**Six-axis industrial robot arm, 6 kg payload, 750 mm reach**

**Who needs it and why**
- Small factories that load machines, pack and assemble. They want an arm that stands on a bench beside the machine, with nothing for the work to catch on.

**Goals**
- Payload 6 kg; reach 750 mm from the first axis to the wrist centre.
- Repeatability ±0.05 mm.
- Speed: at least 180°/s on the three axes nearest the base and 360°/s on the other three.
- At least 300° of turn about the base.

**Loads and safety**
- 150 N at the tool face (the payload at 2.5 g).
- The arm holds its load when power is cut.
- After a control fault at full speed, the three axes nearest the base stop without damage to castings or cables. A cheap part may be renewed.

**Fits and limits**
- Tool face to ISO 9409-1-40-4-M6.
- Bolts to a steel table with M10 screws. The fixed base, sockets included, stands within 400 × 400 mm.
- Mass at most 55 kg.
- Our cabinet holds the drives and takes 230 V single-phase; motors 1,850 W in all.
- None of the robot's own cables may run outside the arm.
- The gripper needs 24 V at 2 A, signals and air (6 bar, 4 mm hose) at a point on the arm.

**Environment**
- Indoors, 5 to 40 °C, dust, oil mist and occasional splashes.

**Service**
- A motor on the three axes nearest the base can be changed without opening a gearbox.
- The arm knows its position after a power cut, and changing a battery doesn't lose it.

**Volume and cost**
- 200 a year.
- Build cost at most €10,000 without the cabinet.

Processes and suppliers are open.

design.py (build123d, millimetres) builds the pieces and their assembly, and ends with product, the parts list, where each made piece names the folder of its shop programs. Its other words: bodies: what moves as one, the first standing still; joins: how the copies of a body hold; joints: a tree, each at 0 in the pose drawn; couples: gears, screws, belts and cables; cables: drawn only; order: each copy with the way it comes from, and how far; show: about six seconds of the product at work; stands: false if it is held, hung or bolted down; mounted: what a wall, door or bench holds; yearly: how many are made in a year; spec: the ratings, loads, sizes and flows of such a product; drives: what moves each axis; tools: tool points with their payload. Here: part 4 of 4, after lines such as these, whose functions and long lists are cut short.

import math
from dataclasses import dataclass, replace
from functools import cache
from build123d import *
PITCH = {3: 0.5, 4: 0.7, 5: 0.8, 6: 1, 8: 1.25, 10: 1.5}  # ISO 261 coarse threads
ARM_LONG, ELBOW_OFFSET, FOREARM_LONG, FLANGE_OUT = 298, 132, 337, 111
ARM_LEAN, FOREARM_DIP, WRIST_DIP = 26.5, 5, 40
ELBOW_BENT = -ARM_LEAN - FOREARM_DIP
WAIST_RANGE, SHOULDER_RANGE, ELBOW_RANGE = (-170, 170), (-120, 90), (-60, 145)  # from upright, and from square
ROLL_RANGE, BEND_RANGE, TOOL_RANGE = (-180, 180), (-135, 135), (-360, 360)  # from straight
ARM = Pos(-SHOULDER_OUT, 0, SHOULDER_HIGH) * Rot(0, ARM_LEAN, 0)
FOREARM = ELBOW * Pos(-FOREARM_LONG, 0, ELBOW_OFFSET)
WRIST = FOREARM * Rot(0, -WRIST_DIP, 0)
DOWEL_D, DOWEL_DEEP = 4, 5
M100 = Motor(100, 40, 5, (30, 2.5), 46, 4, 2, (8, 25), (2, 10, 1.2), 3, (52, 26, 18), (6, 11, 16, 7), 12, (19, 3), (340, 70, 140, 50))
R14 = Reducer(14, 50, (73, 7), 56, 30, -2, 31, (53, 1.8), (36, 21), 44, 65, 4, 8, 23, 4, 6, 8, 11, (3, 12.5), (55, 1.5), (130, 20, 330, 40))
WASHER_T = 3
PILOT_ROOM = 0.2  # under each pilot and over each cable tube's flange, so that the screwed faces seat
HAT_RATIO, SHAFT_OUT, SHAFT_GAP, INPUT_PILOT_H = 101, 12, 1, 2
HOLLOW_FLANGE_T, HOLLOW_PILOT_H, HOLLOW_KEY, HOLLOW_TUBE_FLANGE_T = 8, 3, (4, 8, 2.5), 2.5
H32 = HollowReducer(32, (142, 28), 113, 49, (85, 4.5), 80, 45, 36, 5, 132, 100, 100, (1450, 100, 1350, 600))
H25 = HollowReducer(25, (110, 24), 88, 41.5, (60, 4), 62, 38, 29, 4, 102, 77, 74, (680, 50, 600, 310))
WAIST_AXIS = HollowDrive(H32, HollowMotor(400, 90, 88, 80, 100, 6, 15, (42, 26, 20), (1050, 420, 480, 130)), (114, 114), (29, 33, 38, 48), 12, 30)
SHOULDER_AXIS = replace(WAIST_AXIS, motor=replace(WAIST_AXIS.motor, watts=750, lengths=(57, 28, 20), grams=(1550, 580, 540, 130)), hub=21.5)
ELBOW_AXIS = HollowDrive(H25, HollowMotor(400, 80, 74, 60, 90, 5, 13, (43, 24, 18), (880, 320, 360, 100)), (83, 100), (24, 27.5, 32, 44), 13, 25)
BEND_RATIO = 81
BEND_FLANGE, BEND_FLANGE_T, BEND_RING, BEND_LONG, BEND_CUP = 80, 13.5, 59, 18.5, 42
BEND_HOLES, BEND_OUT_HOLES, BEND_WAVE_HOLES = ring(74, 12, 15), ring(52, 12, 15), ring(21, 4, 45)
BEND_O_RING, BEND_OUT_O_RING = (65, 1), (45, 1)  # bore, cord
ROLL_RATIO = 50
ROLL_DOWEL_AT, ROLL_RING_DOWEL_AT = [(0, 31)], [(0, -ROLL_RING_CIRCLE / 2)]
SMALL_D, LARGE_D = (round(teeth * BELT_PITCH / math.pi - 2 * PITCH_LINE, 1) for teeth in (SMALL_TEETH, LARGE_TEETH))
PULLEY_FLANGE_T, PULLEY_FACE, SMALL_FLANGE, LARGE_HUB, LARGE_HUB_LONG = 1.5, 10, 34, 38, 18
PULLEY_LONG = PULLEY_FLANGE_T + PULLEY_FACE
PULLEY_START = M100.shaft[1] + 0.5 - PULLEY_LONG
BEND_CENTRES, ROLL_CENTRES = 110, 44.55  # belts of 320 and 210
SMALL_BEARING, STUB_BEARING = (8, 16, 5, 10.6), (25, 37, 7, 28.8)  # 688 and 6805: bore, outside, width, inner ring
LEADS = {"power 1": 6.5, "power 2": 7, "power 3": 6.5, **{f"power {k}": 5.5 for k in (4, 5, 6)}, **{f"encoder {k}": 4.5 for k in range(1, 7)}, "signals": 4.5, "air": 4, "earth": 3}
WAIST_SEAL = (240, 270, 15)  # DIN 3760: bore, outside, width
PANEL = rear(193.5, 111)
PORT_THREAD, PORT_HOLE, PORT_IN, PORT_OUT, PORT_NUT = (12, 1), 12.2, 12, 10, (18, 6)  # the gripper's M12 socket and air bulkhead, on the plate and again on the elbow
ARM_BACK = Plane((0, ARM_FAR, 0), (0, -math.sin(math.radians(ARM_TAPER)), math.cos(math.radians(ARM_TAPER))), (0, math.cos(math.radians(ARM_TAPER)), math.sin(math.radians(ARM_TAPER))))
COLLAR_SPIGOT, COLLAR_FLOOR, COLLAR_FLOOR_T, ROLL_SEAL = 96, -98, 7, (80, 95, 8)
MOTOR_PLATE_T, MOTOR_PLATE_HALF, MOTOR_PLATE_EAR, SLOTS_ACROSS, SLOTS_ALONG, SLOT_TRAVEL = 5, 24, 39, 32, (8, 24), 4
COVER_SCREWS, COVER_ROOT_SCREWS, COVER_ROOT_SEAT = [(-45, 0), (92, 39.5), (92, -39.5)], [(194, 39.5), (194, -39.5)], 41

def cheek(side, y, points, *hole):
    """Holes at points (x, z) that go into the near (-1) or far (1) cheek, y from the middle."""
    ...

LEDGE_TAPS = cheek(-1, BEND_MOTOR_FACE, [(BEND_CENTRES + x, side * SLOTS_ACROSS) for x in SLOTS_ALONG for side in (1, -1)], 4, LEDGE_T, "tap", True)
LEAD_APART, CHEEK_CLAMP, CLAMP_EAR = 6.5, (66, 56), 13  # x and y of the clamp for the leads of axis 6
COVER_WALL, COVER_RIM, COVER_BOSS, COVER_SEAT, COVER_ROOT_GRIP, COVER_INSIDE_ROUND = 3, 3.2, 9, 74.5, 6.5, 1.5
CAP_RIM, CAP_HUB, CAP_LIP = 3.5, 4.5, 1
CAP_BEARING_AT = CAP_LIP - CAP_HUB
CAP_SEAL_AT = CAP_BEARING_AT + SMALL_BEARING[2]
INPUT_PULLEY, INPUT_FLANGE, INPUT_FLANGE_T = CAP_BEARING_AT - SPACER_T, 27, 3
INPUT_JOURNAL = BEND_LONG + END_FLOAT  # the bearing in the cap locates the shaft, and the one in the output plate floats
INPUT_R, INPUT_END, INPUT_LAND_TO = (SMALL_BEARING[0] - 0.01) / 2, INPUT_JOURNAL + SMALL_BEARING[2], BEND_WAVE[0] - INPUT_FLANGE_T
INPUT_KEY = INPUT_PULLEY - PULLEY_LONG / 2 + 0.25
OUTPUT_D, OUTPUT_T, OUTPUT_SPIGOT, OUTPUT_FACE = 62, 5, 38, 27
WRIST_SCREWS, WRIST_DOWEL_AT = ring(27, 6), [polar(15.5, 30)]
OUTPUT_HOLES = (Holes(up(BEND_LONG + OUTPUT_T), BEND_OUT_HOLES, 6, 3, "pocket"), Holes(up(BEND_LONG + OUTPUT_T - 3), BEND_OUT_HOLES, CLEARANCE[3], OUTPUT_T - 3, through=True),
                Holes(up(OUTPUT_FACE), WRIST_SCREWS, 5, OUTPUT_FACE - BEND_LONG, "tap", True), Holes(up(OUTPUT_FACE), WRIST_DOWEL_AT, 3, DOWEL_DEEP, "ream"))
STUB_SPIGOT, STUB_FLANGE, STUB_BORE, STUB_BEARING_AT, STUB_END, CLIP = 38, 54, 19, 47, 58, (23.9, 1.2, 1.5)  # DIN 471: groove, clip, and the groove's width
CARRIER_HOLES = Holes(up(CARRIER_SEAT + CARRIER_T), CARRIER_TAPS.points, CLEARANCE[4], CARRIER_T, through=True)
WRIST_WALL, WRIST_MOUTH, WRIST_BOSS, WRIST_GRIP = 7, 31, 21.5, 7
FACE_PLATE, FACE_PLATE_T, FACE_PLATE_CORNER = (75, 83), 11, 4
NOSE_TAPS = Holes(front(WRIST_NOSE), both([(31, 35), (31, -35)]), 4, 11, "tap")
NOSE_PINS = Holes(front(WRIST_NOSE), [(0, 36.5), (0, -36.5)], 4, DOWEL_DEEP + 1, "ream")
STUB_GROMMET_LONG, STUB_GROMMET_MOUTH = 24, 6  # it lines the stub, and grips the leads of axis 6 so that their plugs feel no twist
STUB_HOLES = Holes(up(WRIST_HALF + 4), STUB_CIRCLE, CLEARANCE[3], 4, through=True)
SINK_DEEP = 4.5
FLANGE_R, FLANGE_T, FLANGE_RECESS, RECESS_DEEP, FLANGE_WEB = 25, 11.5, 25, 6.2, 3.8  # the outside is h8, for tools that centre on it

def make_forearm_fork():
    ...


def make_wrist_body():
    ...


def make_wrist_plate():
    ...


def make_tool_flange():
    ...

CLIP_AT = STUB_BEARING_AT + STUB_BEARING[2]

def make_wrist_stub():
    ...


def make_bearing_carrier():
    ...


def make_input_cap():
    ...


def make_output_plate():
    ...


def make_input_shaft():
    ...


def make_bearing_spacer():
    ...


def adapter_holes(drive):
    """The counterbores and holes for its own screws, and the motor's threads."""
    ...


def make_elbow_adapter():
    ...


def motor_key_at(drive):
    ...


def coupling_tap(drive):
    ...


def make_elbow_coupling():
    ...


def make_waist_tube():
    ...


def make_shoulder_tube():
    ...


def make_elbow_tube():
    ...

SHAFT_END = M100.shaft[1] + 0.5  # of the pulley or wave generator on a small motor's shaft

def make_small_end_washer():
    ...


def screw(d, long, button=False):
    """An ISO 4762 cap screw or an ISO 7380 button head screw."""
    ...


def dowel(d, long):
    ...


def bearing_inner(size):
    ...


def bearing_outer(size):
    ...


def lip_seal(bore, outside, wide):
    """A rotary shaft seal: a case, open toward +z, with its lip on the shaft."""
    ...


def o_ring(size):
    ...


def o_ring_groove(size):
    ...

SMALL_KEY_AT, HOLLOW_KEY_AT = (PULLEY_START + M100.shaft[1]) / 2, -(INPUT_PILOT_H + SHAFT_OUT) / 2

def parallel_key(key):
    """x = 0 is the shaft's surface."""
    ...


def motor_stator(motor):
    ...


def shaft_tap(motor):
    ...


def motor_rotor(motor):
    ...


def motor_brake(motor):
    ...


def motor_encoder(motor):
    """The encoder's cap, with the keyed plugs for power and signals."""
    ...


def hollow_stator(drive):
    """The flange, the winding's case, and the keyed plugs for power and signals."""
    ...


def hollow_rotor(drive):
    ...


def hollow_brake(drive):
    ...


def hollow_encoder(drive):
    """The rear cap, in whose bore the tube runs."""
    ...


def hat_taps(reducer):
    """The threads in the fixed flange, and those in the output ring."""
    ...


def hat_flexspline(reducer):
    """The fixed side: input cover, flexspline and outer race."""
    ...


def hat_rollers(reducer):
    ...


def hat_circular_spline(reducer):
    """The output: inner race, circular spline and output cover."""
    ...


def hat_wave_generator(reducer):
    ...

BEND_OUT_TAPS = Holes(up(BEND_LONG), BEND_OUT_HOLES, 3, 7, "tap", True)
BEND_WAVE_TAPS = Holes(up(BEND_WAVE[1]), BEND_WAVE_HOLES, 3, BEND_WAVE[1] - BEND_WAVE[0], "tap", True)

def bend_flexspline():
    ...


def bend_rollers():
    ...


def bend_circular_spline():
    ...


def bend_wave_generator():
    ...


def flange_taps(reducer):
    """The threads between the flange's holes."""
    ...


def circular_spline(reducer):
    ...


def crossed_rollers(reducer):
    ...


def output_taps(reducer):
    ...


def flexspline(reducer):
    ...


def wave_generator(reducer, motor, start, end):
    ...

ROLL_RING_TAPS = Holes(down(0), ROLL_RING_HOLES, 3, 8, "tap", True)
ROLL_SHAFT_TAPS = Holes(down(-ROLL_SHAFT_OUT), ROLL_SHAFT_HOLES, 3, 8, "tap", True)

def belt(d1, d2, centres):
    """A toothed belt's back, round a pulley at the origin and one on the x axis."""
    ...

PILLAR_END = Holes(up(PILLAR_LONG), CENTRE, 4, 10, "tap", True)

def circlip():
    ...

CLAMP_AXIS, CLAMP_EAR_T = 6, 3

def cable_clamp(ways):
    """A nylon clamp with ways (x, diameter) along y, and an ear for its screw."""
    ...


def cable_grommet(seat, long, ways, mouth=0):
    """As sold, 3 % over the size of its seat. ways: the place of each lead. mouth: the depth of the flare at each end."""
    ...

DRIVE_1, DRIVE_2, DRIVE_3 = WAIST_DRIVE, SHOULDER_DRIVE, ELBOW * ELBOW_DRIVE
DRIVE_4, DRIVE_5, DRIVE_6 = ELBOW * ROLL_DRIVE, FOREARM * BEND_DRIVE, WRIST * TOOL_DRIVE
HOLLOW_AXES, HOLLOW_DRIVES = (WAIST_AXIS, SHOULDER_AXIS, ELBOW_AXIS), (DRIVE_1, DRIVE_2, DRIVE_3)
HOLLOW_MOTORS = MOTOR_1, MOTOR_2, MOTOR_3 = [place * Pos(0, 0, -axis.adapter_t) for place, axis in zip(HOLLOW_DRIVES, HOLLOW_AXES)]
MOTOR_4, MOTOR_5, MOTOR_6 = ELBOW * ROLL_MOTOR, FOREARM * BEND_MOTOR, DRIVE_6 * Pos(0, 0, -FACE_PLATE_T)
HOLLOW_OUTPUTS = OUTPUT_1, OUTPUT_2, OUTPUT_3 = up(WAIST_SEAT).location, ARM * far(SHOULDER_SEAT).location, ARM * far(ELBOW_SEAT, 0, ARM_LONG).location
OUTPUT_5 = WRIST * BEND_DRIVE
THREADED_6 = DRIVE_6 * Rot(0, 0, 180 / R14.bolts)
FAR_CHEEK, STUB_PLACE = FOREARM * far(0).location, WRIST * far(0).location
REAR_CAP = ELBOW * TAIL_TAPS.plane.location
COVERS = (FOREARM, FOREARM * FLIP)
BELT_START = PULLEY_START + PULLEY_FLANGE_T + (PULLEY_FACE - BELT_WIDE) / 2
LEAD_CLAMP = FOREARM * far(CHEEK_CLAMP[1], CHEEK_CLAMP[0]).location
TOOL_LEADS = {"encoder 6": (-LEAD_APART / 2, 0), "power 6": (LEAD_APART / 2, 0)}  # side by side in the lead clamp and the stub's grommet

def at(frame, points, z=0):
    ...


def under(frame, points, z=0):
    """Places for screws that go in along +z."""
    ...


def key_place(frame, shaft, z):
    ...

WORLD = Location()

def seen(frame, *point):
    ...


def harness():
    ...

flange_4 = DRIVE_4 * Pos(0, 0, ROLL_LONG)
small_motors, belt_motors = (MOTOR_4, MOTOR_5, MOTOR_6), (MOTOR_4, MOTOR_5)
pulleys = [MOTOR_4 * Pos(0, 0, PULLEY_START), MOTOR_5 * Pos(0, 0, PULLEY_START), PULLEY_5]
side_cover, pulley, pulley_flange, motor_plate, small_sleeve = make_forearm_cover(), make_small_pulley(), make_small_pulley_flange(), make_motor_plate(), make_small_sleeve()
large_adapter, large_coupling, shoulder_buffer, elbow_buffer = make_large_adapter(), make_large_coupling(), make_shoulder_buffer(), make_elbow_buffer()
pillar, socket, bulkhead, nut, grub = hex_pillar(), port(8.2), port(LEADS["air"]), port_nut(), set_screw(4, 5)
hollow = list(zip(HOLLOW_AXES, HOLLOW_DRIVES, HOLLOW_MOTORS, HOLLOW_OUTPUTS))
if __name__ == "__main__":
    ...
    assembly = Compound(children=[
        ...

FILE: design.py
        FOREARM * make_forearm_fork(),  # Forearm fork-1
        *[p * side_cover for p in COVERS],  # Forearm cover
        *[c * p * screw(3, 8, True) for c in COVERS for p in cheek(1, COVER_SEAT, COVER_SCREWS, 3, 0).places()],  # Forearm cover screw
        *[c * p * screw(3, 12, True) for c in COVERS for p in cheek(1, COVER_ROOT_SEAT + COVER_ROOT_GRIP, COVER_ROOT_SCREWS, 3, 0).places()],  # Forearm cover root screw
        *[FOREARM * p * screw(4, 12) for p in LEDGE_TAPS.places(MOTOR_PLATE_T)],  # Bend tension screw
        MOTOR_5 * Pos(0, 0, BELT_START) * Rot(0, 0, 180) * belt(SMALL_D, SMALL_D, BEND_CENTRES),  # Bend belt-1
        DRIVE_5 * make_input_cap(),  # Input cap-1
        *[p * screw(3, 25) for p in under(DRIVE_5, BEND_HOLES, -CAP_RIM)],  # Bend reducer screw
        DRIVE_5 * make_input_shaft(),  # Input shaft-1
        *[p * screw(3, 8, True) for p in under(DRIVE_5, BEND_WAVE_HOLES, INPUT_LAND_TO)],  # Wave generator screw
        DRIVE_5 * Pos(0, 0, INPUT_PULLEY) * make_bearing_spacer(),  # Bearing spacer-1
        *[DRIVE_5 * Pos(0, 0, z) * bearing_inner(SMALL_BEARING) for z in (CAP_BEARING_AT, INPUT_JOURNAL)],  # Input bearing inner
        *[DRIVE_5 * Pos(0, 0, z) * bearing_outer(SMALL_BEARING) for z in (CAP_BEARING_AT, INPUT_JOURNAL)],  # Input bearing outer
        OUTPUT_5 * make_output_plate(),  # Output plate-1
        *[OUTPUT_5 * p * screw(3, 8) for p in OUTPUT_HOLES[1].places()],  # Output plate screw
        FAR_CHEEK * make_bearing_carrier(),  # Bearing carrier-1
        *[FAR_CHEEK * p * screw(4, 12) for p in CARRIER_HOLES.places()],  # Carrier screw
        FAR_CHEEK * Pos(0, 0, STUB_BEARING_AT) * bearing_outer(STUB_BEARING),  # Stub bearing outer-1
        FAR_CHEEK * Pos(0, 0, STUB_BEARING_AT) * bearing_inner(STUB_BEARING),  # Stub bearing inner-1
        LEAD_CLAMP * cable_clamp([(u, LEADS[lead]) for lead, (u, _) in TOOL_LEADS.items()]),  # Lead clamp-1
        LEAD_CLAMP * Pos(LEAD_APART / 2 + CLAMP_EAR, 0, CLAMP_EAR_T) * screw(4, 8),  # Clamp screw-1
        WRIST * make_wrist_body(),  # Wrist body-1
        *[p * screw(5, 14) for p in at(OUTPUT_5, WRIST_SCREWS, OUTPUT_FACE + WRIST_GRIP)],  # Wrist screw
        STUB_PLACE * make_wrist_stub(),  # Wrist stub-1
        FAR_CHEEK * Pos(0, 0, STUB_END) * cable_grommet(STUB_BORE, STUB_GROMMET_LONG, TOOL_LEADS, STUB_GROMMET_MOUTH),  # Stub grommet-1
        *[STUB_PLACE * p * screw(3, 10) for p in STUB_HOLES.places()],  # Stub screw
        STUB_PLACE * Pos(0, 0, CLIP_AT) * circlip(),  # Circlip-1
        DRIVE_6 * make_wrist_plate(),  # Wrist plate-1
        *[p * screw(4, 16) for p in at(DRIVE_6, NOSE_TAPS.points, -SINK_DEEP)],  # Wrist plate screw
        *[WRIST * p * dowel(4, 2 * DOWEL_DEEP) for p in NOSE_PINS.places(-DOWEL_DEEP)],  # Wrist plate dowel
        *[p * screw(4, 12) for p in under(DRIVE_6, R14.holes, SINK_DEEP - FACE_PLATE_T)],  # Tool reducer screw
        DRIVE_6 * Pos(0, 0, R14.length) * make_tool_flange(),  # Tool flange-1
        *[p * screw(4, 10) for p in at(DRIVE_6, R14.out_holes, R14.length + FLANGE_WEB)],  # Tool flange screw
        *[p * hat_flexspline(H32) for p in (DRIVE_1, DRIVE_2)],  # Size 32 flexspline
        *[p * hat_rollers(H32) for p in (DRIVE_1, DRIVE_2)],  # Size 32 crossed rollers
        *[p * hat_circular_spline(H32) for p in (OUTPUT_1, OUTPUT_2)],  # Size 32 circular spline
        *[p * hat_wave_generator(H32) for p in (DRIVE_1, DRIVE_2)],  # Size 32 wave generator
        DRIVE_3 * hat_flexspline(H25),  # Elbow flexspline-1
        DRIVE_3 * hat_rollers(H25),  # Elbow crossed rollers-1
        OUTPUT_3 * hat_circular_spline(H25),  # Elbow circular spline-1
        DRIVE_3 * hat_wave_generator(H25),  # Elbow wave generator-1
        *[p * dowel(DOWEL_D, 2 * DOWEL_DEEP) for a, d, _, o in hollow for p in (*at(d, a.reducer.dowel_at, -DOWEL_DEEP), *at(o, a.reducer.out_dowel_at, a.reducer.length - DOWEL_DEEP))],  # Reducer dowel
        *[p * large_adapter for p in (DRIVE_1, DRIVE_2)],  # Large adapter
        DRIVE_3 * make_elbow_adapter(),  # Elbow adapter-1
        *[d * p * screw(5, WAIST_AXIS.screw) for d in (DRIVE_1, DRIVE_2) for p in adapter_holes(WAIST_AXIS)[0].places(-adapter_holes(WAIST_AXIS)[0].depth)],  # Large adapter screw
        *[DRIVE_3 * p * screw(4, ELBOW_AXIS.screw) for p in adapter_holes(ELBOW_AXIS)[0].places(-adapter_holes(ELBOW_AXIS)[0].depth)],  # Elbow adapter screw
        *[p * large_coupling for p in (MOTOR_1, MOTOR_2)],  # Large coupling
        MOTOR_3 * make_elbow_coupling(),  # Elbow coupling-1
        *[m * coupling_tap(a).places()[0] * grub for a, _, m, _ in hollow],  # Coupling screw
        *[p * parallel_key(HOLLOW_KEY) for a, d, m, _ in hollow for p in (key_place(d, a.reducer.shaft, HOLLOW_KEY_AT), key_place(m, a.reducer.shaft, motor_key_at(a)))],  # Coupling key
        OUTPUT_1 * make_waist_tube(),  # Waist tube-1
        OUTPUT_2 * make_shoulder_tube(),  # Shoulder tube-1
        OUTPUT_3 * make_elbow_tube(),  # Elbow tube-1
        MOTOR_1 * hollow_stator(WAIST_AXIS),  # Waist stator-1
        MOTOR_1 * hollow_rotor(WAIST_AXIS),  # Waist rotor-1
        MOTOR_1 * hollow_brake(WAIST_AXIS),  # Waist brake-1
        MOTOR_1 * hollow_encoder(WAIST_AXIS),  # Waist encoder-1
        MOTOR_2 * hollow_stator(SHOULDER_AXIS),  # Shoulder stator-1
        MOTOR_2 * hollow_rotor(SHOULDER_AXIS),  # Shoulder rotor-1
        MOTOR_2 * hollow_brake(SHOULDER_AXIS),  # Shoulder brake-1
        MOTOR_2 * hollow_encoder(SHOULDER_AXIS),  # Shoulder encoder-1
        MOTOR_3 * hollow_stator(ELBOW_AXIS),  # Elbow stator-1
        MOTOR_3 * hollow_rotor(ELBOW_AXIS),  # Elbow rotor-1
        MOTOR_3 * hollow_brake(ELBOW_AXIS),  # Elbow brake-1
        MOTOR_3 * hollow_encoder(ELBOW_AXIS),  # Elbow encoder-1
        *[p * screw(6, 20) for m in (MOTOR_1, MOTOR_2) for p in under(m, WAIST_AXIS.motor.holes, -HOLLOW_FLANGE_T)],  # Large motor screw
        *[p * screw(5, 16) for p in under(MOTOR_3, ELBOW_AXIS.motor.holes, -HOLLOW_FLANGE_T)],  # Elbow motor screw
        DRIVE_5 * bend_flexspline(),  # Bend flexspline-1
        DRIVE_5 * bend_rollers(),  # Bend crossed rollers-1
        OUTPUT_5 * bend_circular_spline(),  # Bend circular spline-1
        DRIVE_5 * bend_wave_generator(),  # Bend wave generator-1

        DRIVE_5 * Pos(0, 0, o_ring_groove(BEND_O_RING) / 2) * o_ring(BEND_O_RING),  # Bend O-ring-1
        OUTPUT_5 * Pos(0, 0, BEND_LONG - o_ring_groove(BEND_OUT_O_RING) / 2) * o_ring(BEND_OUT_O_RING),  # Output O-ring-1
        THREADED_6 * circular_spline(R14),  # Tool circular spline-1
        DRIVE_6 * crossed_rollers(R14),  # Tool crossed rollers-1
        DRIVE_6 * flexspline(R14),  # Tool flexspline-1
        DRIVE_6 * wave_generator(R14, M100, PULLEY_START - FACE_PLATE_T, SHAFT_END - FACE_PLATE_T),  # Tool wave generator-1
        DRIVE_6 * Pos(0, 0, o_ring_groove(R14.o_ring) / 2) * o_ring(R14.o_ring),  # Tool O-ring-1
        *[p * dowel(3, 8) for f, points, z in ((flange_4, ROLL_DOWEL_AT, -DOWEL_DEEP), (OUTPUT_5, WRIST_DOWEL_AT, OUTPUT_FACE - DOWEL_DEEP), (DRIVE_6, R14.dowel_at, R14.length - DOWEL_DEEP), (DRIVE_4, ROLL_RING_DOWEL_AT, DOWEL_DEEP - 8)) for p in at(f, points, z)],  # Small dowel
        *[p * motor_stator(M100) for p in small_motors],  # 100 W stator
        *[p * motor_rotor(M100) for p in small_motors],  # 100 W rotor
        *[p * motor_brake(M100) for p in small_motors],  # 100 W brake
        *[p * motor_encoder(M100) for p in small_motors],  # 100 W encoder
        *[p * motor_plate for p in belt_motors],  # Motor plate
        *[p * screw(4, 10) for m in belt_motors for p in under(m, M100.holes, -M100.flange)],  # Belt motor screw
        *[p * screw(4, 12) for p in under(MOTOR_6, M100.holes, -M100.flange)],  # Tool motor screw
        *[p * lip_seal(M100.sleeve, *M100.seal) for p in (DRIVE_5 * Pos(0, 0, CAP_SEAL_AT), DRIVE_6 * Pos(0, 0, -R14.pilot[1] - PILOT_ROOM - M100.seal[1]))],  # Small shaft seal
        *[p * Pos(0, 0, M100.pilot[1]) * small_sleeve for p in small_motors],  # Small sleeve
        *[key_place(f, M100.shaft[0], z) * parallel_key(M100.key) for f, z in (*[(m, SMALL_KEY_AT) for m in small_motors], (DRIVE_5, INPUT_KEY))],  # Small key
        *[p * pulley for p in pulleys],  # Small pulley
        *[p * Pos(0, 0, PULLEY_LONG) * pulley_flange for p in pulleys],  # Small pulley flange
        *[p * Pos(0, 0, PULLEY_LONG + PULLEY_FLANGE_T) * screw(3, 8, True) for p in pulleys],  # Pulley screw
        MOTOR_6 * Pos(0, 0, SHAFT_END) * make_small_end_washer(),  # Small end washer-1
        MOTOR_6 * Pos(0, 0, SHAFT_END + WASHER_T) * screw(3, 10),  # Small shaft screw-1
    ])


# ---------------------------------------------------------------- the product

PAINT = "#f53a17 paint"
BAR, STRONG_BAR, ACETAL = "aluminium 6061-T6", "aluminium 7075-T6", "acetal (POM)"
A356 = "aluminium A356"  # the foundry treats each casting to T6 before it is machined, which has no step of its own
C45, FREE_CUTTING, DC01, S235, STAINLESS = "steel C45", "free-cutting steel 11SMnPb30", "steel DC01", "mild steel S235", "stainless steel 304"
POLYURETHANE = "TPU"  # 60 Shore D
MADE = {"Base": (A356, PAINT), "Turret": (A356, PAINT), "Upper arm": (A356, PAINT), "Elbow housing": (A356, PAINT), "Forearm fork": (A356, PAINT), "Wrist body": (A356, PAINT),
        "Shoulder cover": (A356, PAINT), "Elbow cover": (A356, PAINT), "Rear cap": (A356, PAINT), "Forearm cover": ("ABS", PAINT), "Roll collar": (BAR, PAINT),
        "Arm cover": ("aluminium 5052-H32", PAINT), "Bottom plate": (DC01, "zinc steel"), "Connector plate": (DC01, "zinc steel"), "Battery lid": (DC01, "zinc steel"), "Motor plate": (S235, "zinc steel"),
        "Waist plate": (BAR, "#77787a anodised aluminium"), "Large adapter": (BAR, "aluminium"), "Elbow adapter": (BAR, "aluminium"), "Input cap": (BAR, "aluminium"),
        "Bearing carrier": (BAR, "aluminium"), "Small pulley": (BAR, "aluminium"), "Large pulley": (BAR, "aluminium"), "Wrist plate": (BAR, "#3c3e40 anodised aluminium"),
        "Small pulley flange": (STAINLESS, "stainless steel"), "Output plate": (C45, "blackened steel"), "Tool flange": (C45, "blackened steel"), "Wrist stub": (C45, "blackened steel"),
        "Input shaft": (C45, "steel"), "Small sleeve": (C45, "steel"), "Large coupling": (STRONG_BAR, "aluminium"), "Elbow coupling": (STRONG_BAR, "aluminium"),
        "Bearing spacer": (FREE_CUTTING, "blackened steel"), "Small end washer": (FREE_CUTTING, "blackened steel"),
        "Shoulder stop": (STRONG_BAR, "aluminium"), "Elbow stop": (STRONG_BAR, "aluminium"), "Shoulder buffer": (POLYURETHANE, "black rubber"), "Elbow buffer": (POLYURETHANE, "black rubber"),
        "Waist tube": (ACETAL, "white plastic"), "Shoulder tube": (ACETAL, "white plastic"), "Elbow tube": (ACETAL, "white plastic"), "Guide tube": (BAR, "aluminium"),
        "Battery board": ("FR4", "green plastic")}
# Cap screws are grade 12.9. The screws get medium threadlocker, which also seals the tapped holes that go through a wall, and every cover and plate is bedded
# on a bead of silicone that has cured as its gasket; neither is listed as a join
# Only the screws of the forearm covers get none, since it crazes ABS: they have a nylon patch, and are set to 0.15 N m over its drag.
CAP_SCREWS = {"Clip screw": "M4x8", "Clamp screw": "M4x8", "Waist reducer screw": "M5x25", "Waist plate screw": "M5x20", "Turret screw": "M8x22", "Shoulder reducer screw": "M5x45", "Earth screw": "M4x8",
              "Shoulder cover screw": "M5x16", "Arm root screw": "M5x30", "Arm top screw": "M4x20", "Elbow reducer screw": "M4x40", "Elbow cover screw": "M5x45",
              "Rear cap screw": "M4x12", "Collar screw": "M4x20", "Roll reducer screw": "M3x14", "Forearm screw": "M3x25", "Large pulley screw": "M3x35", "Roll tension screw": "M4x10",
              "Bend tension screw": "M4x12", "Bend reducer screw": "M3x25", "Output plate screw": "M3x8", "Carrier screw": "M4x12", "Wrist screw": "M5x14", "Stub screw": "M3x10", "Wrist plate screw": "M4x16",
              "Tool reducer screw": "M4x12", "Tool flange screw": "M4x10", "Large adapter screw": "M5x30", "Elbow adapter screw": "M4x25", "Large motor screw": "M6x20", "Elbow motor screw": "M5x16",
              "Belt motor screw": "M4x10", "Tool motor screw": "M4x12", "Small shaft screw": "M3x10"}
BUTTON_SCREWS = {"Bottom screw": "M4x8", "Connector plate screw": "M4x10", "Connector screw": "M3x6", "Earth stud": "M4x10", "Board screw": "M3x6", "Arm cover screw": "M4x8",
                 "Wave generator screw": "M3x8", "Forearm cover screw": "M3x8", "Forearm cover root screw": "M3x12", "Pulley screw": "M3x8"}
STANDARD = {"Standoff": "STANDOFF M3x10", "Earth nut": "ISO10511 M4", "Port nut": "ISO4035 M12x1", "Coupling screw": "ISO4026 M4x5", "Stop pin": "ISO2338 12x45", "Buffer pin": "ISO2338 4x16",
            "Turret dowel": "ISO2338 6x12", "Reducer dowel": "ISO2338 4x10", "Wrist plate dowel": "ISO2338 4x10", "Small dowel": "ISO2338 3x8",
            "Input bearing inner": "BEARING 688", "Input bearing outer": "BEARING 688", "Stub bearing inner": "BEARING 6805", "Stub bearing outer": "BEARING 6805",
            **{f"{name} O-ring": "ORING %gx%g" % size for name, size in (("Bend", BEND_O_RING), ("Output", BEND_OUT_O_RING), ("Tool", R14.o_ring))}}


def threads(*patterns):
    return [{"male": False, "d": h.d, "pitch": PITCH[h.d], "from": seen(p, 0, 0, 0), "to": seen(p, 0, 0, -h.depth)} for h in patterns for p in h.places()]


def bought(name, material, finish, grams, *patterns):
    return {"bought": name, "material": material, "finish": finish, "grams": grams, **({"threads": threads(*patterns)} if patterns else {})}


def motor_pieces(prefix, motor, kind, *shaft_taps):
    name = f"{kind} {motor.watts} W, {motor.frame} mm frame, 3000 rpm (6000 at most), with 24 V holding brake and 17-bit absolute encoder"
    parts = (("stator", "aluminium", "black paint", ()), ("rotor", "steel", "steel", shaft_taps), ("brake", "steel", "dark grey paint", ()), ("encoder", "PBT-GF30", "black plastic", ()))
    return {f"{prefix} {part}": bought(name, material, finish, grams, *taps) for (part, material, finish, taps), grams in zip(parts, motor.grams)}


def reducer_pieces(prefix, name, grams, flexspline_taps=(), spline_taps=(), wave_taps=()):
    parts = (("flexspline", "blackened steel", flexspline_taps), ("crossed rollers", "steel", ()), ("circular spline", "steel", spline_taps), ("wave generator", "steel", wave_taps))
    return {f"{prefix} {part}": bought(f"{name}, with crossed-roller output bearing", "steel", finish, mass, *taps) for (part, finish, taps), mass in zip(parts, grams)}


def hat_pieces(prefix, reducer):
    fixed, output = hat_taps(reducer)
    return reducer_pieces(prefix, f"sealed hollow-shaft strain wave reducer size {reducer.size}, hat type, {HAT_RATIO - 1}:1", reducer.grams, fixed, [output])


def seal(bore, outside, wide, grams):
    return bought(f"radial shaft lip seal {bore} x {outside} x {wide}", "rubber NBR", "black rubber", grams)


def key(size, grams):
    return bought("parallel key DIN 6885 A {0} x {0} x {1}".format(*size), "steel", "steel", grams)


ROLL_UNIT = f"hollow-shaft strain wave reducer size 17, {ROLL_RATIO}:1, with crossed-roller output bearing"
PORT_THREADS = [{"male": True, "d": PORT_THREAD[0], "pitch": PORT_THREAD[1], "from": [0, 0, 0], "to": [0, 0, -PORT_IN]}]
PIECES = {
    **{name: {"folder": name.lower().replace(" ", "_"), "material": material, "finish": finish} for name, (material, finish) in MADE.items()},
    **{name: {"bought": f"ISO4762 {size}", "finish": "blackened steel"} for name, size in CAP_SCREWS.items()},
    **{name: {"bought": f"ISO7380 {size}", "finish": "blackened steel"} for name, size in BUTTON_SCREWS.items()},
    **{name: {"bought": standard} for name, standard in STANDARD.items()},
    **motor_pieces("100 W", M100, "AC servo motor", shaft_tap(M100)),
    **{name: piece for prefix, axis in zip(("Waist", "Shoulder", "Elbow"), HOLLOW_AXES) for name, piece in motor_pieces(prefix, axis.motor, "hollow-shaft AC servo motor").items()},
    **hat_pieces("Size 32", H32), **hat_pieces("Elbow", H25),
    **reducer_pieces("Bend", f"flat strain wave reducer size 17, hat type, {BEND_RATIO - 1}:1", (210, 10, 140, 60), (), [BEND_OUT_TAPS], [BEND_WAVE_TAPS]),
    **reducer_pieces("Tool", f"strain wave reducer size {R14.size}, {R14.ratio}:1", R14.grams, [output_taps(R14)], [flange_taps(R14)]),
    "Roll circular spline": bought(ROLL_UNIT, "steel", "steel", 350, ROLL_RING_TAPS), "Roll flexspline": bought(ROLL_UNIT, "steel", "blackened steel", 380),
    "Roll wave generator": bought(ROLL_UNIT, "steel", "steel", 230, ROLL_SHAFT_TAPS),
    "Waist seal": seal(*WAIST_SEAL, 210), "Roll seal": seal(*ROLL_SEAL, 25), "Small shaft seal": seal(M100.sleeve, *M100.seal, 1), "Coupling key": key(HOLLOW_KEY, 0.9), "Small key": key(M100.key, 0.3),
    "Roll belt": bought("toothed belt HTD 210-5M-9", "rubber CR", "black rubber", 8), "Bend belt": bought("toothed belt HTD 320-5M-9", "rubber CR", "black rubber", 11),
    "Circlip": {**bought("circlip DIN 471 25 x 1.2", "spring steel", "blackened steel", 2), "flexible": True},
    "Motor pillar": {**bought("hexagon spacer M4 x 45, male and female", "steel", "zinc steel", 18), "threads": [*threads(PILLAR_END), {"male": True, "d": 4, "pitch": 0.7, "from": [0, 0, 0], "to": [0, 0, -8]}]},
    "Power connector": bought("keyed circular panel connector MS3102A28-21P, 37 poles, 500 V 13 A continuous", "aluminium", "nickel", 75),
    "Signal connector": bought("keyed circular panel connector MS3102A22-14P, 19 poles, 500 V 13 A", "aluminium", "nickel", 45),
    "Gripper socket": {**bought("keyed panel socket M12, 8 poles, 30 V 2 A", "brass", "nickel", 12), "threads": PORT_THREADS},
    "Air bulkhead": {**bought("push-in bulkhead union for 4 mm air tube, M12 x 1", "brass", "nickel", 14), "threads": PORT_THREADS},
    "Earth lug": bought("ring terminal M4, 1.5 mm2", "copper", "tin", 0.6), "Stop cap": bought("push-on polyurethane buffer cap 20 x 20, for a 12 mm pin", "TPU", "#f53a17 rubber", 5),
    "Large clip": bought("rubber-lined P-clip DIN 3016, 25 x 12", "steel", "zinc steel", 11), "Small clip": bought("rubber-lined P-clip DIN 3016, 21 x 12", "steel", "zinc steel", 9),
    "Ring clamp": bought("strain-relief clamp with a lug, 25 mm", "PA6", "black plastic", 2), "Lead clamp": bought("cable clamp, 2 ways", "PA6", "black plastic", 3),
    "Cable tie": bought("cable tie 300 x 4.8", "PA6", "black plastic", 2), "Root grommet": bought("round cable entry grommet 35 x 8, 4 ways", "rubber NBR", "black rubber", 8),
    "Stub grommet": bought("round cable entry grommet 19.6 x 24, 2 ways, with flared ends", "rubber NBR", "black rubber", 5)}


def one(*names):
    return [name if name[-1].isdigit() else f"{name}-1" for name in names]


def many(name, count, first=1):
    return [f"{name}-{k}" for k in range(first, first + count)]


def motor_case(prefix, k=1):
    return [f"{prefix} {part}-{k}" for part in ("stator", "brake", "encoder")]


def heading(frame, sign=1, axis=(0, 0, 1)):
    return [round(sign * v, 6) for v in (frame * Pos(*axis)).position - frame.position]


def put(copies, frame=None, sign=1, travel=30, axis=(0, 0, 1)):
    """A step of assembly: the copies come in along an axis of the frame."""
    copies = one(copies) if isinstance(copies, str) and copies[0] != "@" else [copies] if isinstance(copies, str) else copies
    return {"put": copies, "from": heading(frame, sign, axis), "travel": travel} if frame else {"put": copies}


def group(name, *steps):
    return {"group": name, "steps": list(steps)}


ACROSS = (1, 0, 0)


def hollow_motor(prefix, k, place, coupling_copy):
    """A motor with the coupling on its shaft."""
    return group(f"{prefix.lower()} motor", put([*motor_case(prefix), f"{prefix} rotor-1"]), put(f"Coupling key-{2 * k}", place, 1, 60, ACROSS), put(coupling_copy, place),
                 put(f"Coupling screw-{k}", place, 1, 30, (0, 1, 0)))


def hollow_reducer(name, prefix, n, k, place, *more):
    """A reducer with its key and both dowels."""
    return group(name, put([*unit(prefix, n), f"{prefix} wave generator-{n}"]), put(f"Coupling key-{2 * k - 1}", place, 1, 80, ACROSS), put(f"Reducer dowel-{2 * k - 1}", place, -1),
                 put(f"Reducer dowel-{2 * k}", place), *more)


def large_reducer(name, k, place):
    return hollow_reducer(name, "Size 32", k, k, place, put(f"Large adapter-{k}", place, -1), put(many("Large adapter screw", 4, 4 * k - 3), place, -1, 50))


def buffered(joint, k, place):
    """The stop's ring goes on under the reducer's screws, and then its buffers on to their pins."""
    return [group(f"{joint.lower()} stop", put(f"{joint} stop"), put(many("Buffer pin", 2, 2 * k - 1), place)), put(f"@{joint.lower()} stop", place, 1, 50),
            put(many(f"{joint} reducer screw", 12), place, 1, 90), put(many(f"{joint} buffer", 2), place, 1, 40)]


def belt_drive(name, place, k, *last):
    return group(name, put(f"Motor plate-{k}"), put([*motor_case("100 W", k), f"100 W rotor-{k}"], place, -1, 40), put(many("Belt motor screw", 2, 2 * k - 1), place, -1, 110),
                 put(f"Small sleeve-{k}", place), put(f"Small key-{k}", place, 1, 50, ACROSS), put(f"Small pulley-{k}", place), *last)


def unit(prefix, k=1):
    return [f"{prefix} {part}-{k}" for part in ("circular spline", "crossed rollers", "flexspline")]


PANEL_PLACE, ARM_BACK_PLACE = PANEL.location, ARM * ARM_BACK.location
ORDER = [
    put("Base"), put("Waist seal", WORLD), put("Stop pin", WORLD, 1, 50), put("Stop cap", WORLD), put("Earth lug-1", PANEL_PLACE), put("Earth screw-1", PANEL_PLACE, 1, 40),
    large_reducer("waist reducer", 1, DRIVE_1),
    group("turntable", put("@waist reducer"), put("Waist tube", WORLD, 1, 180), put("Waist plate", WORLD), put(many("Waist plate screw", 16), WORLD, 1, 40), put("Turret dowel", WORLD),
          put("Turret", WORLD), put(many("Turret screw", 11), WORLD, -1)),
    put("@turntable", WORLD, 1, 180), put(many("Waist reducer screw", 12), WORLD, -1, 190),
    hollow_motor("Waist", 1, MOTOR_1, "Large coupling-1"), put("@waist motor", WORLD, -1, 170), put(many("Large motor screw", 4), WORLD, -1, 160),
    put("Large clip", PANEL_PLACE, 1, 120), put("Clip screw-1", PANEL_PLACE, 1, 130), put("Bottom plate", WORLD, -1), put(many("Bottom screw", 6), WORLD, -1),
    group("connector plate", put("Connector plate"), put(one("Power connector", "Signal connector", "Gripper socket", "Air bulkhead"), PANEL_PLACE), put(many("Connector screw", 8), PANEL_PLACE),
          put(many("Port nut", 2), PANEL_PLACE, -1), put("Earth stud", PANEL_PLACE), put("Earth lug-3", PANEL_PLACE, -1), put("Earth nut", PANEL_PLACE, -1)),
    group("battery lid", put("Battery lid"), put(many("Standoff", 4), PANEL_PLACE), put("Battery board", PANEL_PLACE, -1), put(many("Board screw", 4), PANEL_PLACE, -1)),
    put("@connector plate", PANEL_PLACE, 1, 40), put("@battery lid", PANEL_PLACE, 1, 40), put(many("Connector plate screw", 8), PANEL_PLACE),
    large_reducer("shoulder reducer", 2, DRIVE_2), put("@shoulder reducer", DRIVE_2, 1, 140), *buffered("Shoulder", 1, DRIVE_2), put("Shoulder tube", DRIVE_2, 1, 240),
    put("Upper arm", DRIVE_2, 1, 70), put(many("Arm root screw", 16), DRIVE_2, 1, 80),
    hollow_motor("Shoulder", 2, MOTOR_2, "Large coupling-2"), put("@shoulder motor", DRIVE_2, -1, 180), put(many("Large motor screw", 4, 5), DRIVE_2, -1, 160),
    put("Ring clamp", DRIVE_2, -1, 70), put("Clip screw-2", DRIVE_2, -1, 80), put("Shoulder cover", DRIVE_2, -1, 50), put(many("Shoulder cover screw", 4), DRIVE_2, -1, 60),
    hollow_reducer("elbow reducer", "Elbow", 1, 3, DRIVE_3), hollow_motor("Elbow", 3, MOTOR_3, "Elbow coupling"),
    group("elbow", put("Elbow housing"), put("@elbow reducer", DRIVE_3, 1, 60), *buffered("Elbow", 2, DRIVE_3), put("Elbow adapter", DRIVE_3, -1, 100), put(many("Elbow adapter screw", 4), DRIVE_3, -1, 110),
          put("@elbow motor", DRIVE_3, -1, 100), put(many("Elbow motor screw", 4), DRIVE_3, -1, 100), {"put": one("Cable tie"), "in_place": "tied"}, put("Elbow tube", DRIVE_3, 1, 170)),
    put("@elbow", DRIVE_3, -1, 60), put(many("Arm top screw", 16), DRIVE_3, 1, 100), put("Elbow cover", DRIVE_3, -1, 60), put(many("Elbow cover screw", 4), DRIVE_3, -1, 70),
    put(many("Small clip", 2), DRIVE_2, 1, 70), put(many("Clip screw", 2, 3), DRIVE_2, 1, 70),
    put("Earth lug-2", DRIVE_2, 1, 40), put("Earth screw-2", DRIVE_2, 1, 50), put("Arm cover", ARM_BACK_PLACE), put(many("Arm cover screw", 10), ARM_BACK_PLACE),
    group("collar", put("Roll collar"), put("Roll seal", DRIVE_4), put(many("Motor pillar", 2), DRIVE_4, -1)), put("@collar", DRIVE_4, 1, 90), put(many("Collar screw", 6), DRIVE_4),
    group("roll reducer", put(one("Roll circular spline", "Roll flexspline", "Roll wave generator")), put("Small dowel-1", DRIVE_4), put("Small dowel-4", DRIVE_4, -1),
          put("Large pulley", DRIVE_4, -1), put(many("Large pulley screw", 4), DRIVE_4, -1, 50)),
    group("forearm", put("Forearm fork"), put("Root grommet", DRIVE_4, -1), put("Guide tube", DRIVE_4, -1), put("@roll reducer", DRIVE_4, -1, 100), put(many("Forearm screw", 8), DRIVE_4, -1, 90)),
    put("@forearm", DRIVE_4, 1, 100), put(many("Roll reducer screw", 8), DRIVE_4, -1, 210),
    belt_drive("roll drive", MOTOR_4, 1, put("Roll belt", MOTOR_4), put("Small pulley flange-1", MOTOR_4), put("Pulley screw-1", MOTOR_4)), put("@roll drive", DRIVE_4, -1, 180),
    put(many("Roll tension screw", 2), DRIVE_4, -1, 160), put("Small clip-3", REAR_CAP, 1, 40), put("Clip screw-5", REAR_CAP, 1, 50),
    group("rear cap", put("Rear cap"), put(one("Gripper socket-2", "Air bulkhead-2"), REAR_CAP), put(many("Port nut", 2, 3), REAR_CAP, -1)), put("@rear cap", REAR_CAP), put(many("Rear cap screw", 6), REAR_CAP),
    put("Wrist body", FOREARM, -1, 150, ACROSS),
    group("bend reducer", put(unit("Bend")), put("Output O-ring", DRIVE_5), put("Output plate", DRIVE_5), put(many("Output plate screw", 12), DRIVE_5), put("Small dowel-2", DRIVE_5)),
    put("@bend reducer", DRIVE_5, -1, 60),
    put(many("Wrist screw", 6), DRIVE_5, 1, 130), put("Wrist stub", DRIVE_5, 1, 50), put(many("Stub screw", 4), DRIVE_5, 1, 50), put("Bearing carrier", DRIVE_5, 1, 40), put(many("Carrier screw", 4), DRIVE_5, 1, 40),
    put(one("Stub bearing inner", "Stub bearing outer"), DRIVE_5, 1, 40), put("Circlip", DRIVE_5), put("Stub grommet", DRIVE_5, 1, 40), put("Bend O-ring", DRIVE_5, -1),
    group("bend shaft", put("Input shaft"), put("Bend wave generator", DRIVE_5), put(many("Wave generator screw", 4), DRIVE_5, -1), put(one("Input bearing inner-2", "Input bearing outer-2"), DRIVE_5)),
    group("bend input", put("Input cap"), put(one("Input bearing inner", "Input bearing outer"), DRIVE_5), put("Small shaft seal-1", DRIVE_5), put("@bend shaft", DRIVE_5),
          put("Bearing spacer", DRIVE_5, -1), put("Small key-4", DRIVE_5, 1, 50, ACROSS), put("Small pulley-3", DRIVE_5, -1)),
    put("@bend input", DRIVE_5, -1, 50), put(many("Bend reducer screw", 12), DRIVE_5, -1, 50),
    belt_drive("bend drive", MOTOR_5, 2), put("@bend drive", MOTOR_5, 1, 130), put("Bend belt", MOTOR_5), put(many("Small pulley flange", 2, 2), MOTOR_5), put(many("Pulley screw", 2, 2), MOTOR_5),
    put(many("Bend tension screw", 4), MOTOR_5, 1, 40),
    group("tool reducer", put(unit("Tool")), put("Small dowel-3", DRIVE_6)),
    group("tool drive", put("Wrist plate"), put("Small shaft seal-2", DRIVE_6), put([*motor_case("100 W", 3), "100 W rotor-3"], DRIVE_6, -1, 50), put(many("Tool motor screw", 2), DRIVE_6, -1, 150),
          put("Small sleeve-3", DRIVE_6, 1, 40), put("Small key-3", DRIVE_6, 1, 90, ACROSS), put("Tool wave generator", DRIVE_6), put("Small end washer", DRIVE_6), put("Small shaft screw", DRIVE_6),
          put("Tool O-ring", DRIVE_6), put("@tool reducer", DRIVE_6), put(many("Tool reducer screw", 8), DRIVE_6, -1, 120),
          put("Tool flange", DRIVE_6), put(many("Tool flange screw", 6), DRIVE_6)),
    put(many("Wrist plate dowel", 2), DRIVE_6), put("@tool drive", DRIVE_6, 1, 120), put(many("Wrist plate screw", 4), DRIVE_6, 1, 60),
    put("Lead clamp", DRIVE_5), put("Clamp screw", DRIVE_5), put("Forearm cover-1", DRIVE_5, 1, 50), put("Forearm cover-2", DRIVE_5, -1, 50),
    put([*many("Forearm cover screw", 3), *many("Forearm cover root screw", 2)], DRIVE_5, 1, 50), put([*many("Forearm cover screw", 3, 4), *many("Forearm cover root screw", 2, 3)], DRIVE_5, -1, 50)]

BODIES = {
    "base": one("Base"),
    "turret": [*one("Turret", "Waist plate", "Waist tube", "Turret dowel", "Size 32 circular spline", "Large adapter-2", "Shoulder cover", "Size 32 flexspline-2", "Size 32 crossed rollers-2",
                    "Shoulder stop", "Ring clamp", "Clip screw-2"), *motor_case("Shoulder"), *many("Reducer dowel", 2, 2), *many("Waist plate screw", 16), *many("Turret screw", 11),
               *many("Shoulder reducer screw", 12), *many("Shoulder buffer", 2), *many("Buffer pin", 2), *many("Large adapter screw", 4, 5), *many("Shoulder cover screw", 4), *many("Large motor screw", 4, 5)],
    "upper arm": [*one("Upper arm", "Arm cover", "Size 32 circular spline-2", "Reducer dowel-4", "Shoulder tube", "Elbow circular spline", "Reducer dowel-6", "Elbow tube", "Earth lug-2", "Earth screw-2"),
                  *many("Arm root screw", 16), *many("Arm top screw", 16), *many("Small clip", 2), *many("Clip screw", 2, 3), *many("Arm cover screw", 10)],
    "elbow": [*one("Elbow housing", "Elbow adapter", "Elbow cover", "Rear cap", "Gripper socket-2", "Air bulkhead-2", "Roll collar", "Roll seal", "Roll circular spline", "Small dowel-4", "Roll belt",
                   "Elbow flexspline", "Elbow crossed rollers", "Reducer dowel-5", "Motor plate", "Elbow stop", "Cable tie", "Small clip-3", "Clip screw-5"),
              *motor_case("Elbow"), *motor_case("100 W", 1), *many("Elbow motor screw", 4), *many("Elbow adapter screw", 4), *many("Belt motor screw", 2), *many("Elbow reducer screw", 12),
              *many("Elbow buffer", 2), *many("Buffer pin", 2, 3), *many("Elbow cover screw", 4), *many("Rear cap screw", 6), *many("Port nut", 2, 3), *many("Collar screw", 6),
              *many("Roll reducer screw", 8), *many("Motor pillar", 2), *many("Roll tension screw", 2)],
    "forearm": [*one("Forearm fork", "Roll flexspline", "Guide tube", "Root grommet", "Small dowel", "Bend belt", "Input cap", "Input bearing outer", "Bearing carrier", "Stub bearing outer", "Lead clamp", "Clamp screw",
                     "Bend flexspline", "Bend crossed rollers", "Bend O-ring", "Small shaft seal", "Motor plate-2"), *motor_case("100 W", 2), *many("Belt motor screw", 2, 3), *many("Forearm screw", 8),
                *many("Forearm cover", 2), *many("Forearm cover screw", 6), *many("Forearm cover root screw", 4), *many("Bend tension screw", 4), *many("Bend reducer screw", 12), *many("Carrier screw", 4)],
    "wrist": [*one("Wrist body", "Bend circular spline", "Output plate", "Output O-ring", "Small dowel-2", "Input bearing outer-2", "Wrist stub", "Stub grommet", "Stub bearing inner", "Circlip", "Wrist plate",
                   "Tool circular spline", "Tool crossed rollers", "Tool O-ring", "Small shaft seal-2"), *motor_case("100 W", 3), *many("Tool motor screw", 2), *many("Output plate screw", 12),
              *many("Wrist screw", 6), *many("Stub screw", 4), *many("Wrist plate screw", 4), *many("Wrist plate dowel", 2), *many("Tool reducer screw", 8)],
    "flange": [*one("Tool flange", "Tool flexspline", "Small dowel-3"), *many("Tool flange screw", 6)],
    "waist rotor": [*one("Waist rotor", "Large coupling", "Coupling screw", "Size 32 wave generator"), *many("Coupling key", 2)],
    "shoulder rotor": [*one("Shoulder rotor", "Large coupling-2", "Coupling screw-2", "Size 32 wave generator-2"), *many("Coupling key", 2, 3)],
    "elbow rotor": [*one("Elbow rotor", "Elbow coupling", "Coupling screw-3", "Elbow wave generator"), *many("Coupling key", 2, 5)],
    "roll rotor": one("100 W rotor", "Small sleeve", "Small key", "Small pulley", "Small pulley flange", "Pulley screw"),
    "roll input": [*one("Roll wave generator", "Large pulley"), *many("Large pulley screw", 4)],
    "bend rotor": one("100 W rotor-2", "Small sleeve-2", "Small key-2", "Small pulley-2", "Small pulley flange-2", "Pulley screw-2"),
    "bend input": [*one("Input shaft", "Bend wave generator", "Small pulley-3", "Small pulley flange-3", "Pulley screw-3", "Small key-4", "Bearing spacer"), *many("Wave generator screw", 4),
                   *many("Input bearing inner", 2)],
    "tool rotor": one("100 W rotor-3", "Small sleeve-3", "Small key-3", "Tool wave generator", "Small end washer", "Small shaft screw")}


def hinge(name, on, moves, frame, span=None, pose=0, sign=1):
    return {"name": name, "type": "hinge", "on": on, "moves": moves, "at": list(frame.position), "axis": heading(frame, sign), **({"range": [end - pose for end in span]} if span else {})}


def geared(follows, drive, ratio, generator, output):
    return {"follows": follows, "drive": drive, "ratio": ratio, "between": one(generator, output), "unit": True}


def drive(joint, motor, k, rated, peak, speed):
    return {"joint": joint, "by": [f"{motor} stator-{k}", f"{motor} rotor-{k}"], "rated": rated, "peak": peak, "speed": speed, "brake": True}


def pose(seconds, *angles):
    return {"move": dict(zip(("waist", "shoulder", "elbow", "roll", "bend", "tool"), angles)), "seconds": seconds}


product = {
    "name": "Six-axis industrial robot arm, 6 kg, 750 mm",
    "yearly": 200,
    "pieces": PIECES,
    "bodies": BODIES,
    # The seals' cases are 0.15 to 0.5 over size as sold, the dowels are m6 and shut in at both ends, and the standoffs clinch themselves: all are drawn at their holes' size
    "joins": [*[[a, b, "press"] for a, b in (one("Waist seal", "Base"), one("Roll seal", "Roll collar"), one("Small shaft seal", "Input cap"), one("Small shaft seal-2", "Wrist plate"),
                                             one("Root grommet", "Forearm fork"), one("Stub grommet", "Wrist stub"), one("Stop pin", "Base"), one("Stop cap", "Stop pin"),
                                             one("Turret dowel", "Waist plate"), one("Small dowel", "Roll flexspline"), one("Small dowel-2", "Output plate"), one("Small dowel-3", "Tool flexspline"),
                                             one("Small dowel-4", "Roll circular spline"))],
              *[[pin, part, "press"] for pin, part in zip(many("Reducer dowel", 6), [f"{prefix} {part}-{n}" for prefix, n in (("Size 32", 1), ("Size 32", 2), ("Elbow", 1)) for part in ("flexspline", "circular spline")])],
              *[[pin, other, "press"] for k, joint in enumerate(("Shoulder", "Elbow")) for pin, pad in zip(many("Buffer pin", 2, 2 * k + 1), many(f"{joint} buffer", 2)) for other in (f"{joint} stop-1", pad)],
              *[[standoff, "Battery lid-1", "press"] for standoff in many("Standoff", 4)], [*one("Cable tie", "Elbow brake"), "tie"],
              *[[a, b, "glue"] for a, b in (one("Input bearing outer", "Input cap"), one("Input bearing inner-2", "Input shaft"))]],
    # The ranges are the controller's. Axes 1 to 3 meet their buffers 2 to 2.5 degrees beyond them; the wrist's axes have none.
    "joints": [hinge("waist", "base", "turret", DRIVE_1, WAIST_RANGE), hinge("shoulder", "turret", "upper arm", DRIVE_2, SHOULDER_RANGE, ARM_LEAN),
               hinge("elbow", "upper arm", "elbow", DRIVE_3, ELBOW_RANGE, ELBOW_BENT), hinge("roll", "elbow", "forearm", DRIVE_4, ROLL_RANGE),
               hinge("bend", "forearm", "wrist", DRIVE_5, BEND_RANGE, -WRIST_DIP), hinge("tool", "wrist", "flange", DRIVE_6, TOOL_RANGE),
               hinge("waist rotor", "base", "waist rotor", MOTOR_1), hinge("shoulder rotor", "turret", "shoulder rotor", MOTOR_2), hinge("elbow rotor", "elbow", "elbow rotor", MOTOR_3),
               hinge("roll input", "elbow", "roll input", DRIVE_4), hinge("roll rotor", "elbow", "roll rotor", MOTOR_4),
               hinge("bend input", "forearm", "bend input", DRIVE_5), hinge("bend rotor", "forearm", "bend rotor", MOTOR_5, sign=-1), hinge("tool rotor", "wrist", "tool rotor", MOTOR_6)],
    "couples": [geared("waist rotor", "waist", HAT_RATIO, "Size 32 wave generator-1", "Size 32 circular spline-1"),
                geared("shoulder rotor", "shoulder", HAT_RATIO, "Size 32 wave generator-2", "Size 32 circular spline-2"),
                geared("elbow rotor", "elbow", -HAT_RATIO, "Elbow wave generator", "Elbow circular spline"), geared("roll input", "roll", -ROLL_RATIO, "Roll wave generator", "Roll flexspline"),
                geared("bend input", "bend", BEND_RATIO, "Bend wave generator", "Bend circular spline"), geared("tool rotor", "tool", -R14.ratio, "Tool wave generator", "Tool flexspline"),
                {"follows": "roll rotor", "drive": "roll input", "between": ["Small pulley-1", "Large pulley-1"], "belt": "Roll belt-1"},
                {"follows": "bend rotor", "drive": "bend input", "between": ["Small pulley-2", "Small pulley-3"], "belt": "Bend belt-1"}],
    # Rated: the motor's 0.32, 1.27 or 2.39 N m times the ratio at 70 to 75 %, or the reducer's rating if that is less. Peak: the same for three times the motor's torque.
    "drives": [drive("waist", "Waist", 1, 95, 285, 220), drive("shoulder", "Shoulder", 1, 178, 433, 200), drive("elbow", "Elbow", 1, 87, 204, 220),
               drive("roll", "100 W", 1, 16, 44, 410), drive("bend", "100 W", 2, 15, 29, 410), drive("tool", "100 W", 3, 7, 23, 610)],
    "tools": [{"on": "Tool flange-1", "at": seen(WRIST, -FLANGE_OUT, 0, 0), "payload_kg": 6}],
    # Rails, all from the controller's cabinet, whose two-channel stop circuit cuts the six drives and the brakes' supply:
    #   motors, 3 x 200 V from a drive each: axis 2 takes 4.8 A (14 A for under a second), axes 1 and 3 take 2.8 A (8.5 A), axes 4 to 6 take 1.1 A (3.3 A): 5 A a mm2 at most
    #   brakes, 24 V from a relay output each, 0.4 A at most, in the motor's own lead
    #   encoders, 5 V and 0.9 A in all, with one screened RS-485 pair each to its drive; 3.6 V backup from the cell on the battery board
    #   gripper, 24 V and 2 A from the cabinet's I/O, with six signals, and air at 6 bar: from the connector plate to the elbow's rear cap
    #   protective earth, 1.5 mm2 from the power connector to the base, the connector plate and the upper arm, and a core to each motor's frame, which earths the casting that carries it
    # Each drive guards its motor against overload by the current that it measures; the cabinet's breaker guards the supply.
    # Cables, in this order: power of axes 1 to 6; their encoders; the gripper's signals and air; the upper arm's earth; the signal connector to the battery board; the earths of base and plate.
    # Each lead runs unbroken from the base to a keyed plug, which is drawn with its socket as one
    "cables": harness(),
    # The reducers of axes 4 to 6 are greased for life as they are closed. The harness is threaded before the clips and covers go on, and then gets its plugs; neither has a step
    "order": ORDER,
    "show": [pose(1.2, -50, -65, 25, 0, -5, 0), pose(0.6, -50, -78, 30, 0, 2, 0), pose(0.8, -50, -35, 30, 0, -10, 90), pose(1.5, 125, -40, 50, 90, 20, 180),
             pose(0.8, 125, -75, 30, 0, 0, 270), pose(1.4, 0, 0, 0, 0, 0, 0)],
    "stands": False,
    "mounted": ["Base-1"],
    "spec": {"grams": 42000, "volts": 230, "watts": 1850, "mates": [["Tool flange-1", "PCD 40"]],
             "loads": [{"on": "Tool flange-1", "newtons": 150, "way": [0, 0, -1], "at": seen(WRIST, -FLANGE_OUT, 0, 0)}]},  # the payload at 2.5 g
}
